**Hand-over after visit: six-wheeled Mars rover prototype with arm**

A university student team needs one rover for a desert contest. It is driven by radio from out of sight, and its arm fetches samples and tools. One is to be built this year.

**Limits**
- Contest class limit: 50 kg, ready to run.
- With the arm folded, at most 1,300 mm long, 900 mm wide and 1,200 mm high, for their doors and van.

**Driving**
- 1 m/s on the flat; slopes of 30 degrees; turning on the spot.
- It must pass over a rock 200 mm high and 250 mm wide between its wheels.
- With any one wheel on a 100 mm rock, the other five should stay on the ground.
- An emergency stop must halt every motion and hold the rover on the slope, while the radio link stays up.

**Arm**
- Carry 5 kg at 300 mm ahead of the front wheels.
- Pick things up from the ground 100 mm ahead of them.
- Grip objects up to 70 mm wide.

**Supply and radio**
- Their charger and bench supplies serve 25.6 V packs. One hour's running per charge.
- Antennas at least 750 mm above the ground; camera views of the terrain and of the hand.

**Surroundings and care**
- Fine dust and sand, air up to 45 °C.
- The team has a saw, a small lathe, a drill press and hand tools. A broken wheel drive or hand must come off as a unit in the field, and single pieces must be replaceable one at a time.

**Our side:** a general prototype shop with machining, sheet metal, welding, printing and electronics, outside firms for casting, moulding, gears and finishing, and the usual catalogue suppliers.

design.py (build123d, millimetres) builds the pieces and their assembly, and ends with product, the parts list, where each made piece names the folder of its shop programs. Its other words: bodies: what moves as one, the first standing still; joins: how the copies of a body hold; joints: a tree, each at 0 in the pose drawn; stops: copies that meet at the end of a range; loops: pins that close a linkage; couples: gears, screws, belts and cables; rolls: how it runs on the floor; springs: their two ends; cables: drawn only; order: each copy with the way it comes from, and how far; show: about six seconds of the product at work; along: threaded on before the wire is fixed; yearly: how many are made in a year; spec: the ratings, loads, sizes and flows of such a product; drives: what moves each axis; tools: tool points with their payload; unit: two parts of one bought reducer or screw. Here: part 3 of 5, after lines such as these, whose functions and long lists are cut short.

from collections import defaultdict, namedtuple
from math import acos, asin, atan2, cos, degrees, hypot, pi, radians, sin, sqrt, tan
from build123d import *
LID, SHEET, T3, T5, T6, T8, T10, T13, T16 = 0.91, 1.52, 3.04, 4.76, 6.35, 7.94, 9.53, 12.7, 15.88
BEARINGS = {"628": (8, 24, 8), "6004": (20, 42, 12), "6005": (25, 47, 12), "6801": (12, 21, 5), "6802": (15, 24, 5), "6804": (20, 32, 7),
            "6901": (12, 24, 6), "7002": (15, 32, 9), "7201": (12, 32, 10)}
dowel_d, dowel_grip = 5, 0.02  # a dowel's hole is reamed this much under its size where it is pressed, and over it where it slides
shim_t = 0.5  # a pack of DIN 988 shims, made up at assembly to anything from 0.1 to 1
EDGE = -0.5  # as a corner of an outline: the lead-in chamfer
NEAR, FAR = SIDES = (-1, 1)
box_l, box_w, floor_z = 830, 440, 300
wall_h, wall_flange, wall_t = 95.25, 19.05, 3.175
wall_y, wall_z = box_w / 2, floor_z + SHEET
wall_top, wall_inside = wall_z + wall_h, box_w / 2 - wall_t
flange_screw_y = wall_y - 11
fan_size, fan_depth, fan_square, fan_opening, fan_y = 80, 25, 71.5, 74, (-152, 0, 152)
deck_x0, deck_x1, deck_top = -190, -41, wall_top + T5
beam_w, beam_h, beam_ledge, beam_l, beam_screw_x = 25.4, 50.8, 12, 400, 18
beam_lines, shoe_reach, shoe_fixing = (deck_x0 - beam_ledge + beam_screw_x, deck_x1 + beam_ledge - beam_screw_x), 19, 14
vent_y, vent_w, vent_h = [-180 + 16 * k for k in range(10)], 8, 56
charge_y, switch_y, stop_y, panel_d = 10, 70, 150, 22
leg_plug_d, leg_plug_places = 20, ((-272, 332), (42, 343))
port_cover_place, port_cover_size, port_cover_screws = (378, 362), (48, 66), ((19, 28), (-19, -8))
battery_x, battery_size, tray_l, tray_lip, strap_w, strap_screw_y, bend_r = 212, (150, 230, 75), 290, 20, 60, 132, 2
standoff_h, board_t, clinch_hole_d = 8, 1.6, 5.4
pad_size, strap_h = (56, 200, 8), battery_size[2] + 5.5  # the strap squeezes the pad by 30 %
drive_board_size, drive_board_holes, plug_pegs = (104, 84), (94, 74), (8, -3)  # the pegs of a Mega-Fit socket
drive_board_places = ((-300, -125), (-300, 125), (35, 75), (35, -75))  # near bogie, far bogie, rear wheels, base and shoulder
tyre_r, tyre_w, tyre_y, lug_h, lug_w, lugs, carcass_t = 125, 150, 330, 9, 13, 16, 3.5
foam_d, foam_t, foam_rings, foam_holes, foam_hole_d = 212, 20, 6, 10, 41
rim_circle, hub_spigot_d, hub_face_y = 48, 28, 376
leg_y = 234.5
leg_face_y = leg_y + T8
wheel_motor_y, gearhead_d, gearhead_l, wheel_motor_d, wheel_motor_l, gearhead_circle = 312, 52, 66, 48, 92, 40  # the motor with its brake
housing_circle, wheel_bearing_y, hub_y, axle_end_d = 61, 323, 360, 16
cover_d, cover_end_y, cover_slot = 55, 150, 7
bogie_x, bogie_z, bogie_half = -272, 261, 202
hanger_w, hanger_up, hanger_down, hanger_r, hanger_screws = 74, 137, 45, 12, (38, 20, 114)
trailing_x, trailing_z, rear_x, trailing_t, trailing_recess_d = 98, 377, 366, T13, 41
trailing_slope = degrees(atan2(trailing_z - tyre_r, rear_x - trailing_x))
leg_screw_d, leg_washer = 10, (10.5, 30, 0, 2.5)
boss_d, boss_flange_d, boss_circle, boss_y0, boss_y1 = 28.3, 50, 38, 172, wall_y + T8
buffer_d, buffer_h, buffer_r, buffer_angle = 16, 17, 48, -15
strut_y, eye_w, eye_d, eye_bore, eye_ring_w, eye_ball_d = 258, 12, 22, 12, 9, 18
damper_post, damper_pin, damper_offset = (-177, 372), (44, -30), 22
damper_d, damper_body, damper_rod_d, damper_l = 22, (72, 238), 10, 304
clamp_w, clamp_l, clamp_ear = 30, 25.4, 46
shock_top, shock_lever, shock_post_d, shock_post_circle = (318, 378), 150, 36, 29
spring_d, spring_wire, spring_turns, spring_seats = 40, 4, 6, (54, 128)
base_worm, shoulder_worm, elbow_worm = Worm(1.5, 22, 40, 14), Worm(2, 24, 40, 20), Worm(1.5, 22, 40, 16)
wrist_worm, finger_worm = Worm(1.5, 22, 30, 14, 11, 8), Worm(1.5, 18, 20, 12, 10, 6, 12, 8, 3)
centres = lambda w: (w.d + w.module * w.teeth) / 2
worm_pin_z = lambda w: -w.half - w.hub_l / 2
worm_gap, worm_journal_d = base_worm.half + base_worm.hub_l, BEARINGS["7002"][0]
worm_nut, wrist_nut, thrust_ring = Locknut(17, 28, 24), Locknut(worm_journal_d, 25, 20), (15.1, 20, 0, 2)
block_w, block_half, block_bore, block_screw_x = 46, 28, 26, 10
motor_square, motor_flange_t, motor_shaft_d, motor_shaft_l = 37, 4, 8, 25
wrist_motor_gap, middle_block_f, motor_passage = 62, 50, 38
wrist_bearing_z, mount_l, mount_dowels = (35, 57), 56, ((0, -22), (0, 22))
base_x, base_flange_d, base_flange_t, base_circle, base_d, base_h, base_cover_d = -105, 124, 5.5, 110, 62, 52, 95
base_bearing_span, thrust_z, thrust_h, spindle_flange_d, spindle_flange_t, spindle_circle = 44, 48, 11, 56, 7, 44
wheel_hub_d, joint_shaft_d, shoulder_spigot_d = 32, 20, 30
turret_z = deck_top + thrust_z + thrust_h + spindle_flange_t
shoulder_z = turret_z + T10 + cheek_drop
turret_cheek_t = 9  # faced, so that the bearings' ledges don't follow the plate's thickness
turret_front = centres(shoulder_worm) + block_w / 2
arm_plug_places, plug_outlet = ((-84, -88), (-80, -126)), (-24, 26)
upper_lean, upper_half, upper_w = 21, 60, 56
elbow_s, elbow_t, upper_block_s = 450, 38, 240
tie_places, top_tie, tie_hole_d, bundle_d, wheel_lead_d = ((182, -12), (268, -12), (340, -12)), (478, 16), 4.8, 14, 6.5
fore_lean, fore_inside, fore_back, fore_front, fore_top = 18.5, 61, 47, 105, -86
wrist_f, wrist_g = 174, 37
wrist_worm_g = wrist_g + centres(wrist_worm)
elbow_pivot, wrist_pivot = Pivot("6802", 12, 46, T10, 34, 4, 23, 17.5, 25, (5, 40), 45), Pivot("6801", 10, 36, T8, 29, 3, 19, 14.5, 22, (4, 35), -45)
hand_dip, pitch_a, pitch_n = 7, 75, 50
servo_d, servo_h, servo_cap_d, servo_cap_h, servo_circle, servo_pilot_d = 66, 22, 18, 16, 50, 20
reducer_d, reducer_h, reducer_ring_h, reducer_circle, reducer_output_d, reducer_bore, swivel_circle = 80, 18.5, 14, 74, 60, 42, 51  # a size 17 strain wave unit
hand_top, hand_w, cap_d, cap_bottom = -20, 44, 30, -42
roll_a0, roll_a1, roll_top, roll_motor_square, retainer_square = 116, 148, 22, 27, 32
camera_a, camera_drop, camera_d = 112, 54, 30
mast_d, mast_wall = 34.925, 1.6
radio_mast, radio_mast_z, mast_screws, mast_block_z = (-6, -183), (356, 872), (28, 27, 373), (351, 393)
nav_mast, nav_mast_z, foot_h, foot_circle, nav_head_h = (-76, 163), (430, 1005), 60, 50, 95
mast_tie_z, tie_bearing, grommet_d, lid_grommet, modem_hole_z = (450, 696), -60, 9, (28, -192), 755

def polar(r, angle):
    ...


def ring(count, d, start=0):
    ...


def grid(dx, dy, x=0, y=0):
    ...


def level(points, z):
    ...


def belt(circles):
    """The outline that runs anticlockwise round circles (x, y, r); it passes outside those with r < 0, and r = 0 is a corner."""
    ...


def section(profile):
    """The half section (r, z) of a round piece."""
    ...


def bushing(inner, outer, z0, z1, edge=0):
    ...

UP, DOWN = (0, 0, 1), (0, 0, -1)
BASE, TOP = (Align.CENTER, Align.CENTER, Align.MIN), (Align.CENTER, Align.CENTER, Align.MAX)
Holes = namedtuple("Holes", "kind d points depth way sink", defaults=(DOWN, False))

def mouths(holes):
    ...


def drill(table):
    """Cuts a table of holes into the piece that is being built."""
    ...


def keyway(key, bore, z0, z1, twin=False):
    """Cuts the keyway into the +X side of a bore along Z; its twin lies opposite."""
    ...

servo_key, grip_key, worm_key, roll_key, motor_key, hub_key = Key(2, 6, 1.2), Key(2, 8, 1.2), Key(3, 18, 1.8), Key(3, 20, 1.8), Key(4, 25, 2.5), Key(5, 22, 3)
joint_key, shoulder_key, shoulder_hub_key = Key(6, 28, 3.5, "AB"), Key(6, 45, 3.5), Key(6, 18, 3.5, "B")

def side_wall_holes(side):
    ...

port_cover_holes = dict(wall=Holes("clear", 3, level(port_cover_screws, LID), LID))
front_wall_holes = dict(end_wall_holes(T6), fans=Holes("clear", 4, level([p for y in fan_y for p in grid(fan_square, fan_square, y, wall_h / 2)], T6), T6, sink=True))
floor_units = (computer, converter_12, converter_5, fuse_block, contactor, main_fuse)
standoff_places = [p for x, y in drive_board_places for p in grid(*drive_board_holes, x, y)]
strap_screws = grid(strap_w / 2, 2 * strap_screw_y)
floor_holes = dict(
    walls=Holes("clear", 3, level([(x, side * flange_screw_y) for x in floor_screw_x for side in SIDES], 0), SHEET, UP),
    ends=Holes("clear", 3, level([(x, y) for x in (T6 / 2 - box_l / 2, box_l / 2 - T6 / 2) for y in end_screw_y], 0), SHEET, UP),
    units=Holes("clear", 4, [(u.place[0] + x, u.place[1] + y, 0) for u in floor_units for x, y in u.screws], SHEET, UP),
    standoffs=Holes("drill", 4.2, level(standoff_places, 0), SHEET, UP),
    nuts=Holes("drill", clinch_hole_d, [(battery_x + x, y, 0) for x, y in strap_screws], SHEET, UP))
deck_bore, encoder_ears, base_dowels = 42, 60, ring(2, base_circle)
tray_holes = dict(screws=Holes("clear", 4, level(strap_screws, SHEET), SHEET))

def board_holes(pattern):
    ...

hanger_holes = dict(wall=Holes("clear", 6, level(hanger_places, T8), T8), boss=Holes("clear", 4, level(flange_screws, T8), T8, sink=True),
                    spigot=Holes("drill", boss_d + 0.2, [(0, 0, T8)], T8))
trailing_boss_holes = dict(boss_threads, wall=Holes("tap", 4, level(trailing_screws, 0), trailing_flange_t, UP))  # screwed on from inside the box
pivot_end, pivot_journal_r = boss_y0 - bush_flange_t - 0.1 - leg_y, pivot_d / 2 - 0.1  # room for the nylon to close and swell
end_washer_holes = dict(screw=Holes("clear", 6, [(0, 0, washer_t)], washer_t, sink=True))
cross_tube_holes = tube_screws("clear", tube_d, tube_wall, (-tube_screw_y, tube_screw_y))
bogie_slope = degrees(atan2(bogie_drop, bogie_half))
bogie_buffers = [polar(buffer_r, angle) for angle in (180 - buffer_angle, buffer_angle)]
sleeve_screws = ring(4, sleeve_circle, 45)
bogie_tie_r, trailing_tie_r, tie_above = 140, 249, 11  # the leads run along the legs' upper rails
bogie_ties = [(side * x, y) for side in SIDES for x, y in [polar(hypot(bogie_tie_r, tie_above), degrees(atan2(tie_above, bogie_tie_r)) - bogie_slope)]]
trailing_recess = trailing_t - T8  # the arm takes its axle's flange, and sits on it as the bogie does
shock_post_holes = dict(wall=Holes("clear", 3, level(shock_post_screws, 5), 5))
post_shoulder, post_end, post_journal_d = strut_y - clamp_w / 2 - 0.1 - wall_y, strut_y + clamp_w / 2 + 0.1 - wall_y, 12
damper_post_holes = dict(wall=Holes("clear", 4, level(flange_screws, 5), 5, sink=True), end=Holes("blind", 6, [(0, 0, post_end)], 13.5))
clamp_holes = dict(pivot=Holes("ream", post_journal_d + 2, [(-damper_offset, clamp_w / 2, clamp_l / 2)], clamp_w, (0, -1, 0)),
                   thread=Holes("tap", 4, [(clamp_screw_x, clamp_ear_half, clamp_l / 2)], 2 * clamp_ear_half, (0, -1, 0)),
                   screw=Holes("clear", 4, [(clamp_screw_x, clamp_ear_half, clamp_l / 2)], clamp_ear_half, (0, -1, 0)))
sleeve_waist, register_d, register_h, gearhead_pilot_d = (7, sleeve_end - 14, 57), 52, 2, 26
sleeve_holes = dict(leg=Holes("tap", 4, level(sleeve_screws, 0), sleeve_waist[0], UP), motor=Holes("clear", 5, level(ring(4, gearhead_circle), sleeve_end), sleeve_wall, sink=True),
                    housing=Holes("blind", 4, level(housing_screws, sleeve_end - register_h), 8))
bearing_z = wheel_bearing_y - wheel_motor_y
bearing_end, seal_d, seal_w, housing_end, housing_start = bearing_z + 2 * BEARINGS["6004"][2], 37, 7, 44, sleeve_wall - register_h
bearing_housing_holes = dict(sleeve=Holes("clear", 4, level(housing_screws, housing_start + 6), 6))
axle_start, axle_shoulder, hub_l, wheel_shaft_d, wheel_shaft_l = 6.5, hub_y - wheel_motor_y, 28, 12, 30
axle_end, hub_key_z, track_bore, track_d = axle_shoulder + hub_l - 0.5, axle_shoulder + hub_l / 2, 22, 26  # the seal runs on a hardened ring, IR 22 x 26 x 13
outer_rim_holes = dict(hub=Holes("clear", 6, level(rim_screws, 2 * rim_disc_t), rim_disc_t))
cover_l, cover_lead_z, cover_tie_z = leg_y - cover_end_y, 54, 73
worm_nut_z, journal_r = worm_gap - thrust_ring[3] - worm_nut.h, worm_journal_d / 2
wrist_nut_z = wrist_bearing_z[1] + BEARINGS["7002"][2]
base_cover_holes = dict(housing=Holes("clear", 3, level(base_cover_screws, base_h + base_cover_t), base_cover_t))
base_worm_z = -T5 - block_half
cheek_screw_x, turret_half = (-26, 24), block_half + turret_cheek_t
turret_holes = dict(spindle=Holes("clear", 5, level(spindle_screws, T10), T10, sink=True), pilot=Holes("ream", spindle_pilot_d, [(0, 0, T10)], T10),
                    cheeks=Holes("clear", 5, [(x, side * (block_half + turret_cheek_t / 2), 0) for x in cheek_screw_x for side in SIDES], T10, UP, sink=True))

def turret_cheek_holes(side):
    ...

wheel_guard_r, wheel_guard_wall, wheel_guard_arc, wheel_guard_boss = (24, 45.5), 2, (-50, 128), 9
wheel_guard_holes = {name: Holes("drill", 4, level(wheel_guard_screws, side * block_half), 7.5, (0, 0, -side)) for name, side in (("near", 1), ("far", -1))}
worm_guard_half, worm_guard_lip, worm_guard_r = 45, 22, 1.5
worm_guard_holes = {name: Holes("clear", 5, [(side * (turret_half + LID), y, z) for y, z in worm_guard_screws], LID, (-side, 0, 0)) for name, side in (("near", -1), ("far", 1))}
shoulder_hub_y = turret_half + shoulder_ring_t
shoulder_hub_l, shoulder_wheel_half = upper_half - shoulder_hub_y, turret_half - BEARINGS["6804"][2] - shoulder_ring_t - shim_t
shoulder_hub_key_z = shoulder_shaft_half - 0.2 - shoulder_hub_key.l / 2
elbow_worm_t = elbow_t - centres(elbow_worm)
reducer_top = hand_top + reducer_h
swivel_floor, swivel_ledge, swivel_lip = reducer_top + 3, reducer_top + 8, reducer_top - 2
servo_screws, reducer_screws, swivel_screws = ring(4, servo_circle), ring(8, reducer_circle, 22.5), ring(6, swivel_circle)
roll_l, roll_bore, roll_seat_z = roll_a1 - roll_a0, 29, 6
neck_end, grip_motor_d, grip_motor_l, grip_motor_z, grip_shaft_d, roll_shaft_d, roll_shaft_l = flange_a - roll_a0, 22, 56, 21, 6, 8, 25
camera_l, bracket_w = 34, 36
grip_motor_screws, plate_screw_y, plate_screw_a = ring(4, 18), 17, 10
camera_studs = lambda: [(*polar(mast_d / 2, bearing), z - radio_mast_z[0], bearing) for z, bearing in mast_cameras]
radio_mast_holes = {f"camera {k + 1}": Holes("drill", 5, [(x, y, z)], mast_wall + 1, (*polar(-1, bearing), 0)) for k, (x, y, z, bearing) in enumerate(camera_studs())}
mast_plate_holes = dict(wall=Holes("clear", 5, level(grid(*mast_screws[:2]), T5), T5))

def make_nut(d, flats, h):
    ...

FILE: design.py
def make_round(profile):
    """A washer, spacer, dowel, insert or other plain round part."""
    with BuildPart() as part:
        revolve(section(profile), Axis.Z)
    return part.part


def make_bearing_ring(number, outer):
    bore, outside, w = BEARINGS[number]
    split = bore + 0.32 * (outside - bore)
    return make_round([(split / 2 + 0.05, 0), (outside / 2, 0, -0.3), (outside / 2, w, -0.3), (split / 2 + 0.05, w)] if outer else [(bore / 2, 0, -0.3), (split / 2, 0), (split / 2, w), (bore / 2, w, -0.3)])


def make_dowel(d, l):
    return make_round([(0, 0), (d / 2, 0, -0.1 * d), (d / 2, l, -0.1 * d), (0, l)])


def make_spring_pin(d, l):  # ISO 8752, as squeezed into its hole; its slot is left out
    return make_round([(0.3 * d, 0), (d / 2 + 0.02, 0, -0.1 * d), (d / 2 + 0.02, l, -0.1 * d), (0.3 * d, l)])


def make_circlip(inner, outer, t):
    with BuildPart() as clip:
        revolve(section(bushing(inner, outer, 0, t)), Axis.Z, 335)
    return clip.part


def make_key(key):
    """X points away from the shaft's axis, from the floor of the seat."""
    with BuildPart() as bar:
        with BuildSketch(Plane.YZ):
            if "A" in key.form:
                SlotOverall(key.l, key.w, rotation=90)
            if key.form == "B":
                Rectangle(key.w, key.l)
            if key.form == "AB":
                Rectangle(key.w, key.l / 2, align=(Align.CENTER, Align.MAX))
        extrude(amount=key.w)
    return bar.part


# ================================================================ bought units
Motor = namedtuple("Motor", "gear_d gear_l motor_d motor_l pilot_d shaft_d shaft_l flange holes key")
flange_holes = lambda square, d: Holes("clear", d, level(grid(square, square), motor_flange_t), motor_flange_t)
face_threads = lambda points, d, depth: Holes("tap", d, level(points, 0), depth, UP)
stage_motor = lambda d, gear_l, motor_d, motor_l: Motor(d, gear_l, motor_d, motor_l, block_bore - 0.1, motor_shaft_d, motor_shaft_l, block_w, flange_holes(motor_square, 4), worm_key)
wheel_motor = Motor(gearhead_d, gearhead_l, wheel_motor_d, wheel_motor_l, gearhead_pilot_d - 0.05, wheel_shaft_d, wheel_shaft_l, 0, face_threads(ring(4, gearhead_circle), 5, 10), motor_key)
base_motor, shoulder_motor, elbow_motor = stage_motor(36, 38, 35, 50), stage_motor(42, 55, 41, 68), stage_motor(36, 44, 35, 62)
wrist_motor = stage_motor(42, 28, 36, 32)._replace(pilot_d=BEARINGS["7002"][1] - 0.1)
generator_ends, generator_washer = (reducer_top - 10.5, reducer_top - 1.5), (4.3, 12, 0, 1)
swivel_servo = Motor(servo_d, servo_h, servo_cap_d, servo_cap_h, servo_pilot_d - 0.05, motor_shaft_d, swivel_floor - generator_ends[0] - 0.3, 0, face_threads(servo_screws, 3, 6), servo_key)
roll_motor = Motor(32, 34, 27, 28, roll_bore - 0.1, roll_shaft_d, roll_shaft_l, 34, flange_holes(roll_motor_square, 3), roll_key)
grip_motor = Motor(grip_motor_d, 26, grip_motor_d - 0.5, grip_motor_l - 26, 9.9, grip_shaft_d, 15, 0, face_threads(grip_motor_screws, 2, 5), grip_key)


def make_motor_case(m):
    """The gearhead's face is z = 0, the shaft points down."""
    end = m.gear_l + m.motor_l
    with BuildPart() as case:
        revolve(section([(m.shaft_d / 2 + 0.05, -2), (m.pilot_d / 2, -2), (m.pilot_d / 2, 0), (m.gear_d / 2 + 0.01, 0, -0.3 * (m.gear_d > m.pilot_d + 2)), (m.gear_d / 2 + 0.01, m.gear_l, -1),
                         (m.motor_d / 2 - 2, m.gear_l), (m.motor_d / 2 - 2, m.gear_l + 1), (m.motor_d / 2, m.gear_l + 1), (m.motor_d / 2, end, 1.5), (0, end), (0, 8),
                         (m.shaft_d / 2 + 2.05, 8), (m.shaft_d / 2 + 2.05, 5), (m.shaft_d / 2 + 0.05, 5)]), Axis.Z)
        if m.flange:
            with BuildSketch():
                RectangleRounded(m.flange, m.flange, 2)
                Circle(m.shaft_d, mode=Mode.SUBTRACT)
            extrude(amount=motor_flange_t)
        drill(dict(screws=m.holes))
    return case.part


def make_motor_output(m):
    """It has its key toward +X."""
    with BuildPart() as output:
        revolve(section([(0, -m.shaft_l), (m.shaft_d / 2, -m.shaft_l, EDGE), (m.shaft_d / 2, 5.1), (m.shaft_d / 2 + 2, 5.1), (m.shaft_d / 2 + 2, 7.9), (0, 7.9)]), Axis.Z)
        with Locations((m.shaft_d / 2 - m.key.depth, 0, 1 + m.key.l / 2 - m.shaft_l)):
            add(make_key(m.key))
    return output.part


servo_end_thread = Holes("tap", 4, [(0, 0, -swivel_servo.shaft_l)], 9, UP)


def make_servo_output():
    """A screw in its end clamps the wave generator against its shoulder."""
    with BuildPart() as output:
        add(make_motor_output(swivel_servo))
        with Locations((0, 0, generator_ends[1] - swivel_floor)):
            Cylinder(generator_washer[1] / 2, 2, align=BASE)
        drill(dict(end=servo_end_thread))
    return output.part


def worm_thread(w, half):
    """A single right-hand start from -half to half; a groove lies toward +X at z = 0."""
    lead, flank = pi * w.module, tan(radians(20))
    root, tip = w.d / 2 - 1.25 * w.module, w.d / 2 + w.module
    width = lambda r: lead / 4 + 0.04 * w.module + (r - w.d / 2) * flank
    with BuildPart() as groove:
        with BuildLine() as path:
            Helix(lead, lead, w.d / 2)
        sweep(section([(root, -width(root)), (tip + 0.2, -width(tip + 0.2)), (tip + 0.2, width(tip + 0.2)), (root, width(root))]), path.line, is_frenet=True)
    with BuildPart() as thread:
        Cylinder(tip, 2 * half, rotation=(0, 0, 90))
        for k in range(-int(half / lead) - 2, int(half / lead) + 2):
            with Locations((0, 0, k * lead)):
                add(groove.part, mode=Mode.SUBTRACT)
    return thread.part


def make_worm(w):
    with BuildPart() as worm:
        add(worm_thread(w, w.half))
        with Locations((0, 0, -w.half)):
            Cylinder(w.hub_d / 2, w.hub_l, align=TOP)
        Cylinder(w.bore / 2, 2 * (w.half + w.hub_l), mode=Mode.SUBTRACT)
        with Locations((0, 0, worm_pin_z(w))):
            Cylinder(w.pin / 2, w.hub_d + 2, rotation=(90, 0, 0), mode=Mode.SUBTRACT)
    return worm.part


# The strain wave unit has the hand's Z; its flexspline, teeth and rollers are left out
reducer_holes = dict(housing=Holes("clear", 3, level(reducer_screws, reducer_top - reducer_ring_h), reducer_ring_h, UP))
reducer_threads, race_z, race_r = Holes("tap", 4, level(swivel_screws, hand_top), 8, UP), (reducer_top - 9, reducer_top - 6), reducer_output_d / 2


def make_reducer():
    bottom, inner = reducer_top - reducer_ring_h, race_r + 0.03
    with BuildPart() as case:
        revolve(section([(inner, bottom), (reducer_d / 2, bottom, EDGE), (reducer_d / 2, reducer_top, EDGE), (reducer_bore / 2, reducer_top), (reducer_bore / 2, reducer_top - 1), (inner, reducer_top - 1),
                         (inner, race_z[1] + 0.03), (inner + 2, race_z[1] + 0.03), (inner + 2, race_z[0] - 0.03), (inner, race_z[0] - 0.03)]), Axis.Z)
        drill(reducer_holes)
    return case.part


def make_reducer_output():
    with BuildPart() as output:
        revolve(section([(reducer_bore / 2, hand_top), (race_r, hand_top, EDGE), (race_r, race_z[0]), (race_r + 2, race_z[0]), (race_r + 2, race_z[1]), (race_r, race_z[1]),
                         (race_r, reducer_top - 1.5), (reducer_bore / 2, reducer_top - 1.5)]), Axis.Z)
        drill(dict(hand=reducer_threads))
    return output.part


def make_wave_generator():
    with BuildPart() as generator:
        revolve(section(bushing(motor_shaft_d, reducer_bore - 0.2, *generator_ends)), Axis.Z)
        keyway(servo_key, motor_shaft_d, *generator_ends)
    return generator.part


Encoder = namedtuple("Encoder", "bore d ears screw")

large_encoder, encoder_h, ear_t = Encoder(wheel_hub_d, 52, encoder_ears, 3), 8, 2
elbow_encoder, wrist_encoder = Encoder(elbow_pivot.spacer_d, 25, elbow_pivot.circle, 3), Encoder(wrist_pivot.spacer_d, 22, wrist_pivot.circle, 3)
ear_holes = lambda e: Holes("clear", e.screw, level(ring(2, e.ears), ear_t), ear_t)


def make_encoder_case(e):
    with BuildPart() as case:
        with BuildSketch():
            SlotCenterToCenter(e.ears, 2 * e.screw + 1.5)
        extrude(amount=ear_t)
        Cylinder(e.d / 2, encoder_h, align=BASE)
        Cylinder(e.bore / 2 + 1.6, encoder_h, align=BASE, mode=Mode.SUBTRACT)
        drill(dict(ears=ear_holes(e)))
    return case.part


def make_encoder_ring(e):
    """The magnet ring is bonded to a keyed hub, or to a spacer that the axle's screws clamp."""
    return make_round(bushing(e.bore + 0.06, e.bore + 3, encoder_h / 2, encoder_h))


def strut_eye(z):
    """A ball-joint eye, which tilts 7 degrees each way; ring and ball are drawn as one."""
    with BuildPart() as eye:
        Sphere(eye_ball_d / 2)
        Cylinder(eye_d / 2, eye_w, mode=Mode.INTERSECT)
        Cylinder(eye_d / 2, eye_ring_w)
        Cylinder(eye_bore / 2, eye_w, mode=Mode.SUBTRACT)
    return Pos(0, 0, z) * Rot(90, 0, 0) * eye.part


gland_l, gland_thread_d, gland_thread_l = 4, 18, 6
damper_tube = (damper_body[0] + gland_l, damper_body[1] - gland_l)


def make_damper_body():
    (z0, z1), bore, seat, deep = damper_tube, damper_rod_d / 2 + 0.05, gland_thread_d / 2, gland_thread_l + 2
    return make_round([(seat, z0), (damper_d / 2, z0), (damper_d / 2, z1), (seat, z1), (seat, z1 - deep), (bore, z1 - deep), (bore, z0 + deep), (seat, z0 + deep)])


def make_damper_gland():
    """It is screwed into an end of the damper's tube, and holds the rod's seal."""
    bore, seat, r = damper_rod_d / 2 + 0.05, gland_thread_d / 2, damper_d / 2
    return make_round([(bore, -gland_thread_l), (seat, -gland_thread_l), (seat, 0), (r, 0), (r, gland_l, -1), (bore, gland_l)])


def make_damper_rod():
    with BuildPart() as rod:
        revolve(section([(0, 9.5), (4.4, 9.5), (4.4, 12), (5.9, 14), (5.9, 30), (damper_rod_d / 2, 31), (damper_rod_d / 2, damper_l), (0, damper_l)]), Axis.Z)
        add(strut_eye(0))
    return rod.part


def make_damper_cap():
    bore = damper_rod_d / 2 - 0.02
    return make_round([(bore, damper_l - 5), (9, damper_l - 5), (9, damper_l + 5, 2), (0, damper_l + 5), (0, damper_l), (bore, damper_l)])


shock_foot = (trailing_x + polar(shock_lever, -trailing_slope)[0], trailing_z + polar(shock_lever, -trailing_slope)[1])
shock_l, shock_body_l, shock_stroke = hypot(shock_top[0] - shock_foot[0], shock_top[1] - shock_foot[1]), 92, (-10.4, 28.4)


def make_shock_body():
    """With its preload ring; the piston stops under the cap."""
    seat = spring_seats[0]
    with BuildPart() as body:
        revolve(section([(0, 9.5), (4.4, 9.5), (4.4, 13), (13, 17), (13, seat - 14), (18, seat - 14), (18, seat - 9), (15, seat - 9), (15, seat - 6), (spring_d / 2, seat - 6), (spring_d / 2, seat), (13, seat),
                         (13, shock_body_l, -1), (5.05, shock_body_l), (5.05, 70), (10, 70), (10, 20), (0, 20)]), Axis.Z)
        add(strut_eye(0))
    return body.part


def make_shock_rod():
    """With its piston, bump stop and spring seat."""
    seat, piston, bump = spring_seats[1], 70 + shock_stroke[0], shock_body_l + shock_stroke[1]
    with BuildPart() as rod:
        revolve(section([(0, piston - 8), (9.95, piston - 8), (9.95, piston), (5, piston), (5, bump), (12, bump), (12, seat), (spring_d / 2 + 1, seat), (spring_d / 2 + 1, seat + 6), (4.4, shock_l - 12),
                         (4.4, shock_l - 9.5), (0, shock_l - 9.5)]), Axis.Z)
        add(strut_eye(shock_l))
    return rod.part


def make_shock_spring():
    h, r = spring_seats[1] - spring_seats[0], (spring_d - spring_wire) / 2
    with BuildPart() as spring:
        with BuildLine() as path:
            Helix((h - spring_wire) / spring_turns, h - spring_wire, r, (0, 0, spring_wire / 2))
        with BuildSketch(Plane(path.line @ 0, z_dir=path.line % 0)):
            Circle(spring_wire / 2)
        sweep(is_frenet=True)
    return spring.part


fan_holes = Holes("clear", 4, level(grid(fan_square, fan_square), 0), fan_depth, UP)


def make_fan():
    with BuildPart() as fan:
        with BuildSketch():
            RectangleRounded(fan_size, fan_size, 4)
            Circle(fan_size / 2 - 2, mode=Mode.SUBTRACT)
        extrude(amount=fan_depth)
        with Locations((0, 0, 2)):
            Cylinder(17, fan_depth - 2, align=BASE)
        with Locations((0, 0, fan_depth - 1)):
            with PolarLocations(0, 2, 45, 180):
                Box(fan_size, 4, 2)
        with Locations((0, 0, 12)):
            with PolarLocations(25, 7):
                Box(20, 20, 1.2, rotation=(40, 0, 0))
        drill(dict(wall=fan_holes))
    return fan.part


unit_threads = lambda u: Holes("tap", 4, level(u.screws, 0), 7, UP)


def make_cased_unit(u, fins):
    """A bought case that is screwed on from below; fins: grooves in its top, for cooling or for fuses and terminals."""
    l, w, h = u.size
    with BuildPart() as case:
        with BuildSketch():
            RectangleRounded(l, w, 4)
        extrude(amount=h)
        with Locations((0, 0, h)):
            with GridLocations(l / (fins + 1), 0, fins, 1):
                Box(l / (fins + 1) / 2, w - 16, 10, mode=Mode.SUBTRACT)
        drill(dict(floor=unit_threads(u)))
    return case.part


def make_battery():
    with BuildPart() as battery:
        Box(*battery_size, align=BASE)
        fillet(battery.edges(), 4)
    return battery.part


leg_plug_thread_l, leg_plug_back, leg_plug_l, panel_thread_l = 9, 16, 22, 14


def make_leg_plug():
    """A bulkhead socket with its plug; the plug's seal grips two leads, or one and a blank."""
    r = leg_plug_d / 2
    with BuildPart() as plug:
        revolve(section([(0, -leg_plug_back), (r - 1, -leg_plug_back), (r - 1, -leg_plug_thread_l), (r, -leg_plug_thread_l), (r, 4.5), (r + 1, 4.5), (r + 1, 12, -1), (r - 0.5, 12),
                         (r - 0.5, leg_plug_l, 2), (0, leg_plug_l)]), Axis.Z)
        add(make_nut(leg_plug_d - 1, 24, 3))
    return plug.part


def panel_body(head, depth):
    """A part for a 22.5 mm panel hole, with an M22 x 1.5 thread."""
    return [(0, -depth), (panel_d / 2 - 1, -depth), (panel_d / 2 - 1, -panel_thread_l), (panel_d / 2, -panel_thread_l), (panel_d / 2, 0), (14.5, 0), (14.5, 3)] + head


def make_stop_button():
    return make_round(panel_body([(9, 3), (9, 12), (20, 12), (20, 21, 6), (0, 23)], 44))


def make_charge_socket():  # with its cap on
    return make_round(panel_body([(13, 3), (13, 12, 2), (0, 12)], 20))


def make_master_switch():
    with BuildPart() as switch:
        revolve(section(panel_body([(10, 3), (10, 8), (0, 8)], 44)), Axis.Z)
        with Locations((0, 0, 8)):
            Box(7, 30, 12, align=BASE)
    return switch.part


def make_arm_plug():
    """The leads leave its elbow toward -X."""
    x, z = plug_outlet
    with BuildPart() as plug:
        revolve(section(panel_body([(12, 3), (12, 6), (14, 6), (14, 15, -1), (11, 15), (11, z + 11, 4), (0, z + 11)], 20)), Axis.Z)
        with Locations(Plane((0, 0, z), z_dir=(-1, 0, 0))):
            Cylinder(8, -x, align=BASE)
    return plug.part


def make_buffer():
    return make_round(bushing(8.2, buffer_d, 0, buffer_h))


def make_wrist_camera():
    r = camera_d / 2
    return make_round([(0, 0), (r, 0, 2), (r, camera_l + 8, -1), (r - 3, camera_l + 8), (r - 6, camera_l + 4), (0, camera_l + 5)])


def make_mast_camera():
    """Its stud points down Z, its lens up Z, and X is upright."""
    with BuildPart() as camera:
        with BuildSketch():
            SlotOverall(36, 25)
        extrude(amount=20)
        fillet(camera.edges().group_by(Axis.Z)[-1], 6)
        Cylinder(5, 23, align=BASE)
        Cylinder(1.5, 5, align=TOP)
    return camera.part


Radio = namedtuple("Radio", "size holes")
radio = lambda size, points: Radio(size, Holes("clear", 3, level(points, size[2]), size[2]))
video, modem, receiver = radio((52, 88, 26), ((7, 29), (7, -11))), radio((50, 100, 16), ((17, -6), (17, -46))), radio((36, 72, 12), ((0, 20), (0, -20)))


def make_radio(r):
    """Its back is z = 0 and Y is up."""
    with BuildPart() as case:
        with BuildSketch():
            RectangleRounded(*r.size[:2], 2)
        extrude(amount=r.size[2])
        drill(dict(head=r.holes))
    return case.part


video_socket, video_plug_l = (14, video.size[1] / 2, video.size[2] / 2), 16


def make_video_transmitter():
    """A capped socket stands on its top."""
    with BuildPart() as case:
        add(make_radio(video))
        with Locations(Plane(video_socket, z_dir=(0, 1, 0))):
            add(make_round([(0, 0), (5, 0), (5, 16, -1), (3, 16), (3, 22), (4.5, 24), (4.5, 40, 3), (0, 40)]))
    return case.part


def make_video_plug():
    return make_round([(0, 0), (6, 0), (6, 9, -1), (4, 10), (3, video_plug_l), (0, video_plug_l)])


def leaning_rod(profile, lean):
    """An aerial on its swivel."""
    with BuildPart() as rod:
        Cylinder(4.5, 10, align=BASE)
        with Locations(Pos(0, 0, 7) * Rot(0, lean, 0)):
            add(make_round(profile))
    return rod.part


def make_video_aerial():
    return leaning_rod([(0, 0), (5.5, 0), (5.5, 95), (2.5, 166, 1), (0, 166)], 6)


def make_whip():
    return leaning_rod([(0, 0), (3.5, 0), (3.5, 16), (0.9, 22), (0.9, 142), (2, 144), (2, 152), (0, 152)], 11)


def make_rod_antenna():
    with BuildPart() as antenna:
        revolve(section([(0, -12), (4, -12), (4, 0), (7, 0), (7, 28), (6.5, 28), (7, 126, 1), (4.5, 126), (4, 178), (5.5, 180), (5.5, 188, 1), (0, 188)]), Axis.Z)
        add(make_nut(8, 19, 10))
        with Locations((0, 0, 12)):
            add(make_nut(8, 15, 8))
    return antenna.part


tie_height = lambda d: d / 2 + 1.5


def make_push_tie(d, tail):
    """A push-mount cable tie: its stem points down Z, the leads run along X, its tail points to -Y."""
    with BuildPart() as tie:
        with BuildSketch(Plane.YZ):
            with Locations((0, tie_height(d))):
                Circle(d / 2 + 1.2)
                Circle(d / 2, mode=Mode.SUBTRACT)
                with Locations((-d / 2 - 0.5, 0)):
                    Rectangle(tail, 1.2, align=(Align.MAX, Align.CENTER))
        extrude(amount=2.4, both=True)
        Cylinder(4.5, 1.4, align=BASE)
        Cylinder(tie_hole_d / 2 + 0.02, T5, align=TOP)  # its fir-tree barbs are drawn as a plain pressed stem
    return tie.part


def make_damper_bush():
    """ISO 3547 wrapped bush 12 x 14 x 30."""
    return make_round(bushing(post_journal_d, post_journal_d + 2.04, -clamp_w, 0))


def make_grommet(t):
    """It sits in a wall from z = 0 to t."""
    r = grommet_d / 2
    return make_round([(r - 1.5, -1.5), (r + 2, -1.5, 0.7), (r + 2, 0), (r, 0), (r, t), (r + 2, t), (r + 2, t + 1.5, 0.7), (r - 1.5, t + 1.5)])


def make_cover_tie():
    """It shuts the motor cover's slotted mouth; its head lies toward -Y."""
    r = cover_d / 2 + 1
    with BuildPart() as tie:
        Cylinder(r + 1.2, 4.8)
        with Locations((0, -r - 2.5)):
            Box(6, 4, 7)
        Cylinder(r, 7, mode=Mode.SUBTRACT)
    return tie.part


def make_mast_tie():
    """It holds the lead against the mast, toward +X."""
    with BuildPart() as tie:
        extrude(belt([(0, 0, mast_d / 2 + 1.2), (mast_d / 2 + 2.2, 0, 3.4)]), amount=4.8, dir=UP)
        extrude(belt([(0, 0, mast_d / 2), (mast_d / 2 + 2.2, 0, 2.2)]), amount=4.8, dir=UP, mode=Mode.SUBTRACT)
    return tie.part


# ================================================================ places of the copies, in the order of assembly
# Screws in metal are set with medium threadlocker, which is not listed as a join
# Bearing rings and keys are listed as pressed; they are drawn at their nominal sizes, for k5 and N7 seats and P9 keyseats
at, bodies, joins, order, screws_used = defaultdict(list), defaultdict(list, frame=[]), [], [], {}
FLIP, UPRIGHT = Rot(180, 0, 0), Rot(90, 0, 0)


def frame_of(origin, x, z):
    return Plane(origin, x_dir=x, z_dir=z).location


def lift(place, z):
    return place * Pos(0, 0, z)


def heading(place, way=UP):
    """A direction of that place, in the product's frame."""
    return [round(v, 6) for v in (place * Pos(*way)).position - place.position]


def spot(place, x=0, y=0, z=0):
    return [round(v, 3) for v in (place * Pos(x, y, z)).position]


def book(name, body, *places):
    """Enters copies of a piece, and gives their names."""
    names = [f"{name}-{len(at[name]) + k + 1}" for k in range(len(places))]
    at[name] += places
    bodies[body] += names
    return names


def last(name, back=0):
    return f"{name}-{len(at[name]) - back}"


def join(kind, name, *others):
    joins.extend([name, other, kind] for other in others)


def put(names, place, way=UP, travel=40):
    return {"put": names, "from": heading(place, way), "travel": travel}


def fit(name, body, *places, way=UP, travel=40):
    """A step that brings copies from the side way of their own place."""
    return put(book(name, body, *places), places[0], way, travel)


def group(name, *steps):
    order.append({"group": name, "steps": list(steps)})
    return ["@" + name]


def screw_at(style, d, l, body, places):
    name = f"{style} screw M{d}x{l}"
    screws_used[name] = (style, d, l)
    return fit(name, body, *places, travel=l + 2)


def screws(style, l, body, place, holes, pick=slice(None)):
    """A screw in each hole of a piece."""
    return screw_at(style, int(holes.d) if holes.kind == "drill" else holes.d, l, body, [place * mouth for mouth in mouths(holes)[pick]])


def set_screw(l, body, place, holes, reach):
    """A set screw whose tip lies reach below the mouth of its hole."""
    step = screw_at("Set", holes.d, l, body, [lift(place * mouth, l - reach) for mouth in mouths(holes)])
    return dict(step, travel=reach + 2)


def bearing(number, inner_body, outer_body, place, shaft, seat, way=UP, travel=40):
    inner, outer = book(f"Bearing {number} inner ring", inner_body, place), book(f"Bearing {number} outer ring", outer_body, place)
    if shaft:
        join("press", inner[0], shaft)
    join("press", outer[0], seat)
    return put(inner + outer, place, way, travel)


def coming(name):
    return f"{name}-{len(at[name]) + 1}"


def end_cap(body, place):
    return fit("End washer", body, place, travel=8), screws("Countersunk", 16, body, place, end_washer_holes["screw"])


def gearmotor(name, case_body, output_body, place, travel=50, turn=0):
    return put(book(name, case_body, place) + book(name + " output", output_body, place * Rot(0, 0, turn)), place, travel=travel)


def dowels(l, body, place, holes, *hosts):
    """A dowel driven flush through each sliding hole, into the host behind it."""
    step = fit(f"Dowel {dowel_d}x{l}", body, *[lift(place * mouth, -l) for mouth in mouths(holes)], travel=l + 2)
    for dowel, host in zip(step["put"], hosts):
        join("press", dowel, host)
    return step


def encoder(name, case_body, ring_body, place, shaft, travel=40):
    names = book(name, case_body, place) + book(name + " ring", ring_body, place)
    join("glue", names[1], shaft)
    return put(names, place, travel=travel)


def inserts(body, place, holes, host):
    step = fit("Insert M3", body, *[place * mouth for mouth in mouths(holes)], travel=6)
    join("press", host, *step["put"])
    return step


def behind(name, place, holes):
    """A nut on the far side of each hole of a wall."""
    return fit(name, "frame", *[lift(place * mouth, -holes.depth) * FLIP for mouth in mouths(holes)], travel=8)


def clinch_nuts(place, holes, host):
    step = behind("Clinch nut", place, holes)
    join("press", host, *step["put"])
    return step


def key_in(name, key, body, place, shaft_d, z, shaft):
    step = fit(name, body, place * Pos(shaft_d / 2 - key.depth, 0, z), way=(1, 0, 0), travel=10)
    join("press", last(name), shaft)
    return step


def outward(x, z, y, side):
    """A place on one side of the rover, with Z pointing outward."""
    return Pos(x, side * y, z) * Rot(-90 * side, 0, 0)


def upright(x, z, y, t, side, turn=0):
    """The place of a plate of thickness t that stands along the rover with its inner face at y."""
    return Pos(x, -y if side == NEAR else y + t, z) * UPRIGHT * Rot(0, 0, turn)


def beside(link, side, y, x=0, t=0):
    """A place on one side of an arm link, with Z pointing outward."""
    return link * Pos(x, t, -side * y) * (FLIP if side == FAR else Location())


def plate_on(link, side, y, t):
    return lift(link, y if side == NEAR else -y - t)


WORLD, side_name = Location(), {NEAR: "near", FAR: "far"}

# ---- box
walls = {side: Pos(0, side * wall_y, wall_z) for side in SIDES}
front_wall, rear_wall = frame_of((T6 - box_l / 2, 0, wall_z), (0, -1, 0), (-1, 0, 0)), frame_of((box_l / 2 - T6, 0, wall_z), (0, 1, 0), (1, 0, 0))
panel = lambda y: rear_wall * Pos(y, wall_h / 2, T6)
fan_guards = [front_wall * Pos(y, wall_h / 2) * FLIP for y in fan_y]
front_group = group("front wall", fit("Front wall", "frame", front_wall), fit("Fan guard", "frame", *fan_guards), fit("Fan", "frame", *[lift(guard, LID) for guard in fan_guards]),
                    screws("Countersunk", 40, "frame", front_wall, front_wall_holes["fans"]), behind("Nut M4", lift(front_wall, -LID - fan_depth), front_wall_holes["fans"]))
rear_group = group("rear wall", fit("Rear wall", "frame", rear_wall), fit("Master switch", "frame", panel(switch_y), travel=50), fit("Stop button", "frame", panel(stop_y), travel=50),
                   fit("Charge socket", "frame", panel(charge_y)), fit("Panel nut", "frame", *[lift(panel(y), -T6) * FLIP for y in (charge_y, switch_y, stop_y)], travel=45),
                   fit("Air filter", "frame", rear_wall * Pos(sum(vent_y) / len(vent_y), wall_h / 2) * FLIP))
join("glue", "Air filter-1", "Rear wall-1")


def pivot(boss, body, x, z, side, tube_side, *mounting):
    """A boss with its two bushes and its axle, turned as its cross tube is; the unit goes into the tube, and comes out of it, as one."""
    place, steps = outward(x, z, 0, side) * Rot(0, 0, 180 * (side != tube_side)), []
    steps.append(fit(boss, "frame", lift(place, wall_y)))
    for bush in (lift(place, boss_y1), lift(place, boss_y0) * FLIP):
        steps.append(fit("Pivot bush", "frame", bush, travel=20))
        join("press", last("Pivot bush"), last(boss))
    return group(f"{body} pivot", *steps, *mounting, fit("Pivot axle", body, lift(place, leg_y), travel=70), *end_cap(body, lift(place, leg_y + pivot_end) * FLIP))


wall_groups = {}
for side, name in ((NEAR, "Near wall"), (FAR, "Far wall")):
    sockets, post = [outward(x, z, wall_y, side) for x, z in leg_plug_places], outward(*damper_post, wall_y, side)
    shoes = [frame_of((x, side * flange_screw_y, wall_top - wall_t - T3 * (way != side)), (way, 0, 0), (0, 0, -way * side)) for x, way in zip(beam_lines, (1, -1))]
    steps = [fit(name, "frame", walls[side]), fit("Leg plug", "frame", *sockets), fit("Leg plug nut", "frame", *[lift(p, -wall_t) * FLIP for p in sockets], travel=20),
             clinch_nuts(walls[side], side_wall_holes(side)["deck"], name + "-1"), fit("Damper post", "frame", post),
             screws("Countersunk", 16, "frame", post, damper_post_holes["wall"]), behind("Lock nut", lift(post, -wall_t), damper_post_holes["wall"]),
             fit("Beam shoe", "frame", *shoes, way=(0, 1, 0)), screws("Countersunk", 6, "frame", walls[side], side_wall_holes(side)["shoes"]),
             put(pivot("Trailing boss", f"{side_name[side]} trailing arm", trailing_x, trailing_z, side, NEAR), post, travel=70),
             screws("Cap", 10, "frame", outward(trailing_x, trailing_z, wall_inside, side), trailing_boss_holes["wall"])]
    if side == NEAR:
        port_cover = outward(*port_cover_place, wall_y, side)
        steps += [fit("Port cover", "frame", port_cover), screws("Button", 5, "frame", port_cover, port_cover_holes["wall"])]
        mast_block, mast_plate = Pos(*radio_mast, mast_block_z[0]), outward(radio_mast[0], mast_screws[2], wall_y, side)
        steps += [fit("Mast block", "frame", mast_block, way=(0, 1, 0)), fit("Mast plate", "frame", mast_plate), screws("Cap", 16, "frame", mast_plate, mast_plate_holes["wall"])]
    wall_groups[side] = group(name.lower(), *steps)

floor = Pos(0, 0, floor_z)
battery_tray, boards = Pos(battery_x, 0, wall_z), [Pos(x, y, floor_z + standoff_h) * Rot(0, 0, 180 * (y > 0)) for x, y in drive_board_places]
unit_names = ("Computer", "Converter 12 V", "Converter 5 V", "Fuse block", "Contactor", "Main fuse")
floor_group = group(
    "floor", fit("Floor", "frame", floor), fit("Standoff", "frame", *[Pos(x, y, floor_z) for x, y in standoff_places], way=DOWN, travel=10),
    fit("Clinch nut", "frame", *[floor * mouth for mouth in mouths(floor_holes["nuts"])], travel=5), fit("Drive board", "frame", *boards),
    *[screws("Button", 6, "frame", board, board_holes(drive_board_holes)["screws"]) for board in boards],
    *[fit(name, "frame", Pos(*unit.place, wall_z)) for name, unit in zip(unit_names, floor_units)], screws("Button", 6, "frame", floor, floor_holes["units"]),
    fit("Battery tray", "frame", battery_tray), fit("Battery", "frame", lift(battery_tray, SHEET)), fit("Battery pad", "frame", lift(battery_tray, SHEET + strap_h - pad_size[2])),
    fit("Battery strap", "frame", lift(battery_tray, SHEET), travel=90), screws("Button", 8, "frame", lift(battery_tray, SHEET), tray_holes["screws"]))
join("press", "Floor-1", *[name for name in bodies["frame"] if name.startswith("Standoff")], *[last("Clinch nut", k) for k in range(len(strap_screws))])
join("glue", "Battery pad-1", "Battery strap-1")

hangers = {side: Pos(bogie_x, side * wall_y, bogie_z) * UPRIGHT * Rot(0, 180 * (side == FAR), 0) for side in SIDES}
bogie_tube, rear_tube = outward(bogie_x, bogie_z, 0, FAR), outward(trailing_x, trailing_z, 0, NEAR)  # their screws are reached from below, and through the rear lid
cross_screws = lambda tube: [screws("Button", 6, "frame", tube, holes) for holes in cross_tube_holes.values()]

order += [{"put": wall_groups[FAR]}, put(front_group, WORLD, (0, -1, 0)), put(rear_group, WORLD, (0, -1, 0)),
          fit("Cross tube", "frame", rear_tube, travel=60), fit("Tie bar", "frame", outward(*shock_top, 0, NEAR)), put(wall_groups[NEAR], WORLD, (0, -1, 0), 80),
          *[screws("Countersunk", 10, "frame", walls[side], side_wall_holes(side)["corners"]) for side in SIDES],
          *cross_screws(rear_tube), put(floor_group, WORLD, DOWN, 100), screws("Button", 6, "frame", floor, floor_holes["walls"]), screws("Button", 8, "frame", floor, floor_holes["ends"])]
for side, hanger in hangers.items():
    unit = pivot("Bogie boss", f"{side_name[side]} bogie", bogie_x, bogie_z, side, FAR, fit("Hanger", "frame", hanger), screws("Countersunk", 16, "frame", hanger, hanger_holes["boss"]))
    order += [put(unit, hanger, travel=70), fit("Nut plate", "frame", outward(bogie_x, bogie_z + hanger_screws[2], wall_inside, side) * FLIP),
              screws("Button", 20, "frame", hanger, hanger_holes["wall"])]
    if side == NEAR:
        order.append(fit("Cross tube", "frame", bogie_tube, travel=60))
order += cross_screws(bogie_tube)


# ---- legs and wheels
def drive_unit(wheel, leg, axis):
    """Gearmotor, sleeve, bearings, axle and hub of one wheel."""
    face, sleeve, hub = lift(axis, wheel_motor_y), lift(axis, leg_face_y), lift(axis, hub_face_y)
    axle, housing, width = coming("Wheel axle"), coming("Bearing housing"), BEARINGS["6004"][2]
    cartridge = group(f"{wheel} bearings", fit("Bearing housing", leg, face), fit("Shaft seal", leg, lift(face, housing_end - seal_w), travel=12),
                      *[bearing("6004", wheel, leg, lift(face, bearing_z + k * width), axle, housing, DOWN) for k in (1, 0)],
                      fit("Bore circlip", leg, lift(face, bearing_z - 1.75), way=DOWN, travel=12), fit("Wheel axle", wheel, face, travel=50),
                      fit("Shaft circlip", wheel, lift(face, bearing_z - 1.2), way=DOWN, travel=12), fit("Seal track", wheel, lift(face, bearing_end), travel=45))
    join("press", last("Seal track"), axle)
    join("press", last("Shaft seal"), housing)
    join("snap", last("Bore circlip"), housing)
    join("snap", last("Shaft circlip"), axle)
    return group(f"{wheel} drive", fit("Motor sleeve", leg, sleeve), gearmotor("Wheel gearmotor", leg, wheel, face * FLIP, 100),
                 screws("Countersunk", 12, leg, sleeve, sleeve_holes["motor"]), put(cartridge, axis), screws("Cap", 12, leg, face, bearing_housing_holes["sleeve"]),
                 key_in("Hub key", hub_key, wheel, face, axle_end_d, hub_key_z, axle), fit("Wheel hub", wheel, hub), *end_cap(wheel, lift(axis, hub_y + hub_l)))


def eye_fixing(body, place, l):
    """Washer and screw outside a damper's or shock's eye; place has 0 on the rover's middle plane."""
    washer = lift(place, strut_y + eye_w / 2 + 0.1)
    return fit("Washer M8", body, washer, travel=5), screw_at("Button", 8, l, body, [lift(washer, 1.6)])


wheel_x = dict(front=bogie_x - bogie_half, middle=bogie_x + bogie_half, rear=rear_x)
wheels = [(f"{side_name[side]} {row} wheel", f"{side_name[side]} {'trailing arm' if row == 'rear' else 'bogie'}", x, side) for side in SIDES for row, x in wheel_x.items()]
pin_x, pin_z = bogie_x + damper_pin[0], bogie_z + damper_pin[1]
damper_span = hypot(damper_post[0] - pin_x, damper_post[1] - pin_z)
damper_lean = degrees(atan2(damper_post[0] - pin_x, damper_post[1] - pin_z) + asin(damper_offset / damper_span))
shock_lean = degrees(atan2(shock_top[0] - shock_foot[0], shock_top[1] - shock_foot[1]))
damper_at = {side: Pos(pin_x, side * strut_y, pin_z) * Rot(0, damper_lean, 0) for side in SIDES}
shock_at = {side: Pos(shock_foot[0], side * strut_y, shock_foot[1]) * Rot(0, shock_lean, 0) for side in SIDES}

for side in SIDES:
    s, out = side_name[side], (0, side, 0)
    for leg, name, x, z, turn in ((f"{s} bogie", "Bogie", bogie_x, bogie_z, 0), (f"{s} trailing arm", "Trailing arm", trailing_x, trailing_z, -trailing_slope)):
        extra = trailing_recess * (name != "Bogie")
        inner_face = upright(x, z, leg_y - extra, 0, side, turn)
        if name == "Bogie":
            buffers = [outward(x + u, z + v, leg_y, side) * FLIP for u, v in bogie_buffers]
            ties = [inner_face * Pos(u, v) * Rot(0, 0, -way * bogie_slope) for way, (u, v) in zip(SIDES, bogie_ties)]
            steps = [fit(name, leg, upright(x, z, leg_y, T8, side)), fit("Buffer", leg, *buffers, travel=10), screw_at("Button", 8, 25, leg, [lift(buffer, buffer_h) for buffer in buffers])]
        else:
            ties = [inner_face * Pos(trailing_tie_r, tie_above)]
            steps = [fit(name, leg, outward(x, z, leg_y - extra, side) * Rot(0, 0, -side * turn))]
        steps.append(fit("Lead tie", leg, *[tie * (FLIP if side == NEAR else WORLD) for tie in ties], travel=10))
        join("press", last(name), *steps[-1]["put"])
        for wheel, _, wx, _ in [w for w in wheels if w[1] == leg]:
            axis = outward(wx, tyre_r, 0, side) * Rot(0, 0, -side * turn)
            cover = Pos(wx, side * (cover_end_y - extra), tyre_r) * UPRIGHT * Rot(0, 180 * (side == FAR), 0)
            steps += [put(drive_unit(wheel, leg, axis), axis, travel=110), screw_at("Cap", 4, 20 if extra else 16, leg, [axis * Pos(u, v, leg_y - extra) * FLIP for u, v in sleeve_screws]),
                      fit("Motor cover", leg, cover, way=DOWN, travel=90), fit("Cover tie", leg, lift(cover, cover_tie_z), way=DOWN, travel=90)]
            join("glue", last("Motor cover"), last("Wheel gearmotor"))  # silicone, which also seals the lead's slot and lets go for service
            join("tie", last("Motor cover"), last("Cover tie"))
        washer = outward(x, z, leg_face_y, side)
        order += [put(group(leg, *steps), WORLD, out, 30), fit("Leg washer", leg, washer, travel=5), screw_at("Button", leg_screw_d, 20, leg, [lift(washer, leg_washer[3])])]

    clamp, pin, post = lift(damper_at[side], sqrt(damper_span ** 2 - damper_offset ** 2) - clamp_l / 2), outward(pin_x, pin_z, 0, side), outward(*damper_post, 0, side)
    damper = book("Damper", f"{s} damper", damper_at[side]) + book("Damper rod", f"{s} damper rod", damper_at[side]) + book("Damper cap", f"{s} damper rod", damper_at[side])
    damper += book("Damper gland", f"{s} damper", lift(damper_at[side], damper_tube[0]) * FLIP, lift(damper_at[side], damper_tube[1]))
    damper = group(f"{s} damper", {"put": damper}, fit("Damper clamp", f"{s} damper", clamp, travel=180), screws("Cap", 16, f"{s} damper", clamp, clamp_holes["screw"]),
                   fit("Damper bush", f"{s} damper", clamp * mouths(clamp_holes["pivot"])[0]))
    join("press", last("Damper bush"), last("Damper clamp"))
    join("press", last("Damper cap"), last("Damper rod"))
    join("clamp", last("Damper clamp"), last("Damper"))
    order += [fit("Eye sleeve", f"{s} bogie", lift(pin, leg_face_y)), put(damper, WORLD, out), *eye_fixing(f"{s} bogie", pin, 35), *end_cap("frame", lift(post, wall_y + post_end))]

    foot, top = outward(*shock_foot, 0, side), outward(*shock_top, 0, side)
    shock = book("Shock", f"{s} shock", shock_at[side]) + book("Shock rod", f"{s} shock rod", shock_at[side]) + book("Shock spring", f"{s} shock", lift(shock_at[side], spring_seats[0]))
    order += [fit("Eye sleeve", f"{s} trailing arm", lift(foot, leg_face_y)), fit("Shock post", "frame", lift(top, wall_y)),
              screws("Button", 8, "frame", lift(top, wall_y), shock_post_holes["wall"]), put(shock, WORLD, out), *eye_fixing(f"{s} trailing arm", foot, 35), *eye_fixing("frame", top, 65)]

for wheel, leg, x, side in wheels:
    hub, tyre = at["Wheel hub"][len(at["Inner rim"])], Pos(x, side * tyre_y, tyre_r) * UPRIGHT
    foam = [fit("Foam ring", wheel, lift(tyre, (k - foam_rings / 2) * foam_t), travel=160) for k in range(foam_rings)]
    filled = group(f"{wheel} filling", *foam, fit("Tyre", wheel, tyre, travel=160))
    rim = group(f"{wheel} tyre", fit("Inner rim", wheel, hub), put(filled, hub, travel=160), fit("Outer rim", wheel, hub))
    stack = [step["put"][0] for step in foam]
    join("glue", last("Tyre"), last("Inner rim"), last("Outer rim"), stack[0], stack[-1])
    for a, b in zip(stack, stack[1:]):
        join("glue", a, b)
    order += [put(rim, hub, travel=160), screws("Button", 16, wheel, hub, outer_rim_holes["hub"])]

# ---- arm
BASE_AT = Pos(base_x, 0, deck_top)
SHOULDER = Pos(base_x, 0, shoulder_z) * UPRIGHT
UPPER = SHOULDER * Rot(0, 0, 90 + upper_lean)
FORE = UPPER * Pos(elbow_s, elbow_t) * Rot(0, 0, 180 - upper_lean - fore_lean)
HAND = Pos(*spot(FORE, wrist_f, -wrist_g)) * Rot(0, -hand_dip, 180) * Pos(-pitch_a, 0, -pitch_n)
PITCH_AT = HAND * frame_of((pitch_a, 0, pitch_n), (1, 0, 0), (0, -1, 0))
forward = lambda a: HAND * frame_of((a, 0, 0), (0, 1, 0), (1, 0, 0))
stages = dict(base=BASE_AT * frame_of((-centres(base_worm), 0, base_worm_z), (1, 0, 0), (0, 1, 0)), shoulder=Pos(base_x - centres(shoulder_worm), 0, shoulder_z),
              elbow=UPPER * frame_of((elbow_s, elbow_worm_t, 0), (0, 1, 0), (-1, 0, 0)), wrist=FORE * frame_of((wrist_f, -wrist_worm_g, 0), (0, 1, 0), (-1, 0, 0)))


base_wheel = lift(BASE_AT, base_worm_z) * Rot(0, 0, 180)
meshes = dict(base=(base_worm, base_wheel), shoulder=(shoulder_worm, UPPER), elbow=(elbow_worm, FORE), wrist=(wrist_worm, PITCH_AT))


def mesh_turn(joint):
    """The worm's angle at which its groove takes the wheel's nearest tooth."""
    w, wheel = meshes[joint]
    teeth = [(stages[joint].inverse() * wheel * Pos(x, y)).position for x, y in ring(w.teeth, w.module * w.teeth)]
    return round(-360 * min(teeth, key=lambda tooth: tooth.length).Z / (pi * w.module))


def pinned_worm(name, w, body, place, shaft):
    """A worm comes onto its shaft from below, and is pinned through its hub."""
    steps = [fit(name, body, place, way=DOWN, travel=70), fit(f"Spring pin {w.pin}x{w.hub_d}", body, place * Pos(0, w.hub_d / 2, worm_pin_z(w)) * UPRIGHT, way=DOWN, travel=w.hub_d + 4)]
    join("press", steps[1]["put"][0], shaft)
    return steps

def worm_stage(joint, body, motor_block_name, end_block_name, end_t):
    """A worm between two blocks, in two angular contact bearings set face to face, with its gearmotor. The lock nut is set once the blocks are dowelled."""
    place, worm, title, shaft = stages[joint], f"{joint} worm", joint.capitalize(), coming("Worm shaft")
    motor, turned = lift(place, worm_gap + T16), place * Rot(0, 0, mesh_turn(joint))
    return group(f"{joint} worm stage", fit("Worm shaft", worm, turned), *pinned_worm(f"{title} worm", meshes[joint][0], worm, turned, shaft),
                 bearing("7201", worm, body, lift(place, -worm_gap - BEARINGS["7201"][2]), shaft, coming(end_block_name), DOWN, 70),
                 fit(end_block_name, body, lift(place, -worm_gap - end_t), way=DOWN, travel=70),
                 fit("Worm lock nut", worm, lift(turned, worm_nut_z), travel=25), fit("Thrust ring", worm, lift(turned, worm_nut_z + worm_nut.h), travel=15),
                 bearing("7002", worm, body, lift(place, worm_gap), shaft, coming(motor_block_name), travel=20), fit(motor_block_name, body, motor * FLIP, way=DOWN, travel=30),
                 gearmotor(f"{title} gearmotor", body, worm, motor, turn=mesh_turn(joint)), screws("Cap", 12, body, motor, base_motor.holes))


def wrist_stage():
    """The wrist's worm, overhung on a bearing in the forearm's end block and one in the motor's mount."""
    place, body, worm, shaft = stages["wrist"], "forearm", "wrist worm", "Wrist worm shaft-1"
    mount, motor, turned = lift(place, worm_gap + T16), lift(place, wrist_motor_gap + T16), place * Rot(0, 0, mesh_turn("wrist"))
    join("press", "Fore end block-1", *(pins := fit(f"Dowel {dowel_d}x16", body, *[mount * Pos(x, y, -8) for x, y in mount_dowels], travel=12))["put"])
    return group("wrist worm stage", fit("Wrist worm shaft", worm, turned), *pinned_worm("Wrist worm", wrist_worm, worm, turned, shaft),
                 bearing("7002", worm, body, lift(place, wrist_bearing_z[0]), shaft, "Fore end block-1", travel=45), fit("Fore end block", body, mount * FLIP, way=DOWN, travel=50),
                 pins, fit("Wrist motor mount", body, mount), bearing("7002", worm, body, lift(place, wrist_bearing_z[1]), shaft, "Wrist motor mount-1", travel=25),
                 fit("Wrist lock nut", worm, lift(turned, wrist_nut_z), travel=15), gearmotor("Wrist gearmotor", body, worm, motor, turn=mesh_turn("wrist")),
                 screws("Cap", 40, body, motor, wrist_motor.holes))


deck, spindle, width = lift(BASE_AT, -T5), "Spindle-1", BEARINGS["6005"][2]
base_encoder, block_tie = deck * Rot(0, 0, 60) * FLIP, BASE_AT * Pos(-centres(base_worm), 0, base_worm_z - block_half - T5)
# The 51105 is separable: its shaft washer is pressed onto the bare spindle, whose flange lies on the anvil; housing washer and balls go into the base housing
thrust = lift(BASE_AT, thrust_z)
join("press", "Thrust bearing washer-1", spindle)  # a push fit that the arm's weight keeps against the flange
join("glue", "Thrust bearing-1", "Base housing-1")
housing = group("base housing", fit("Base housing", "frame", BASE_AT), bearing("6005", "turret", "frame", lift(BASE_AT, base_bearing_span - width), spindle, "Base housing-1", DOWN, 60),
                fit("Base spacer", "frame", lift(BASE_AT, width), way=DOWN), fit("Spindle sleeve", "turret", lift(BASE_AT, width), way=DOWN),
                bearing("6005", "turret", "frame", BASE_AT, spindle, "Base housing-1", DOWN), fit("Thrust bearing", "frame", thrust),
                fit("Base cover", "frame", BASE_AT, travel=60), screws("Button", 8, "frame", BASE_AT, base_cover_holes["housing"]))
turret_plate, shoulder_wheel = Pos(base_x, 0, turret_z), UPPER
twin_keys = lambda name, key, place, z: [key_in(name, key, "upper arm", place * Rot(0, 0, turn), joint_shaft_d, z, "Shoulder shaft-1") for turn in (0, 180)]
steps = [fit("Shoulder shaft", "upper arm", shoulder_wheel), *twin_keys("Shoulder key", shoulder_key, shoulder_wheel, 0), fit("Shoulder wheel", "upper arm", shoulder_wheel, travel=90)]
cheeks = {side: plate_on(SHOULDER, side, block_half, turret_cheek_t) for side in SIDES}
for side, name in ((NEAR, "Near turret cheek"), (FAR, "Far turret cheek")):
    outer = beside(shoulder_wheel, side, 0)
    steps += [fit("Shoulder shim", "upper arm", lift(outer, shoulder_wheel_half)), fit("Shoulder ring", "upper arm", lift(outer, shoulder_wheel_half + shim_t)), fit(name, "turret", cheeks[side], way=(0, 0, -side), travel=40),
              bearing("6804", "upper arm", "turret", lift(outer, turret_half - BEARINGS["6804"][2]), "Shoulder shaft-1", name + "-1"),
              fit("Shoulder ring", "upper arm", lift(outer, turret_half)), *twin_keys("Shoulder hub key", shoulder_hub_key, outer, shoulder_hub_key_z)]
    if side == FAR:
        place = beside(SHOULDER, side, turret_half)
        steps += [encoder("Large encoder", "turret", "upper arm", place, "Shoulder hub-2"), screws("Cap", 8, "turret", place, ear_holes(large_encoder))]
    steps += [fit("Shoulder hub", "upper arm", lift(outer, shoulder_hub_y)), *end_cap("upper arm", lift(outer, upper_half))]
shoulder = group("shoulder", *steps)
wheel_guard = group("wheel guard", fit("Wheel guard", "turret", SHOULDER), *[inserts("turret", SHOULDER, holes, "Wheel guard-1") for holes in wheel_guard_holes.values()])
worm_guard = frame_of((base_x - turret_front - worm_guard_r - LID, 0, shoulder_z), (0, 1, 0), (1, 0, 0))
turret = group("turret", fit("Spindle", "turret", BASE_AT * Rot(0, 0, 180)), fit("Thrust bearing washer", "turret", thrust, way=DOWN, travel=110), fit("Turret plate", "turret", turret_plate),
               screws("Countersunk", 16, "turret", turret_plate, turret_holes["spindle"]), put(shoulder, WORLD), screws("Countersunk", 20, "turret", turret_plate, turret_holes["cheeks"]),
               put(worm_stage("shoulder", "turret", "Worm motor block", "Worm end block", T13), WORLD, (-1, 0, 0), 60),
               *[dowels(16, "turret", cheeks[side], turret_cheek_holes(side)["dowels"], "Worm motor block-1", "Worm end block-1") for side in SIDES],
               *[screws("Button", 16, "turret", cheeks[side], turret_cheek_holes(side)["blocks"], slice(2, None)) for side in SIDES],
               fit("Worm guard", "turret", worm_guard, way=DOWN), *[screws("Button", 16, "turret", worm_guard, holes) for holes in worm_guard_holes.values()],
               put(wheel_guard, SHOULDER, (*polar(1, sum(wheel_guard_arc) / 2), 0), 60),
               *[screws("Countersunk", 16, "turret", cheeks[side], turret_cheek_holes(side)["guard"]) for side in SIDES])
foot, plugs = Pos(*nav_mast, deck_top), [Pos(x, y, deck_top) for x, y in arm_plug_places]
beams = [frame_of((deck_x0 - beam_ledge, 0, wall_top), (0, 1, 0), (1, 0, 0)) * Rot(0, 0, 180), frame_of((deck_x1 + beam_ledge, 0, wall_top), (0, 1, 0), (-1, 0, 0))]
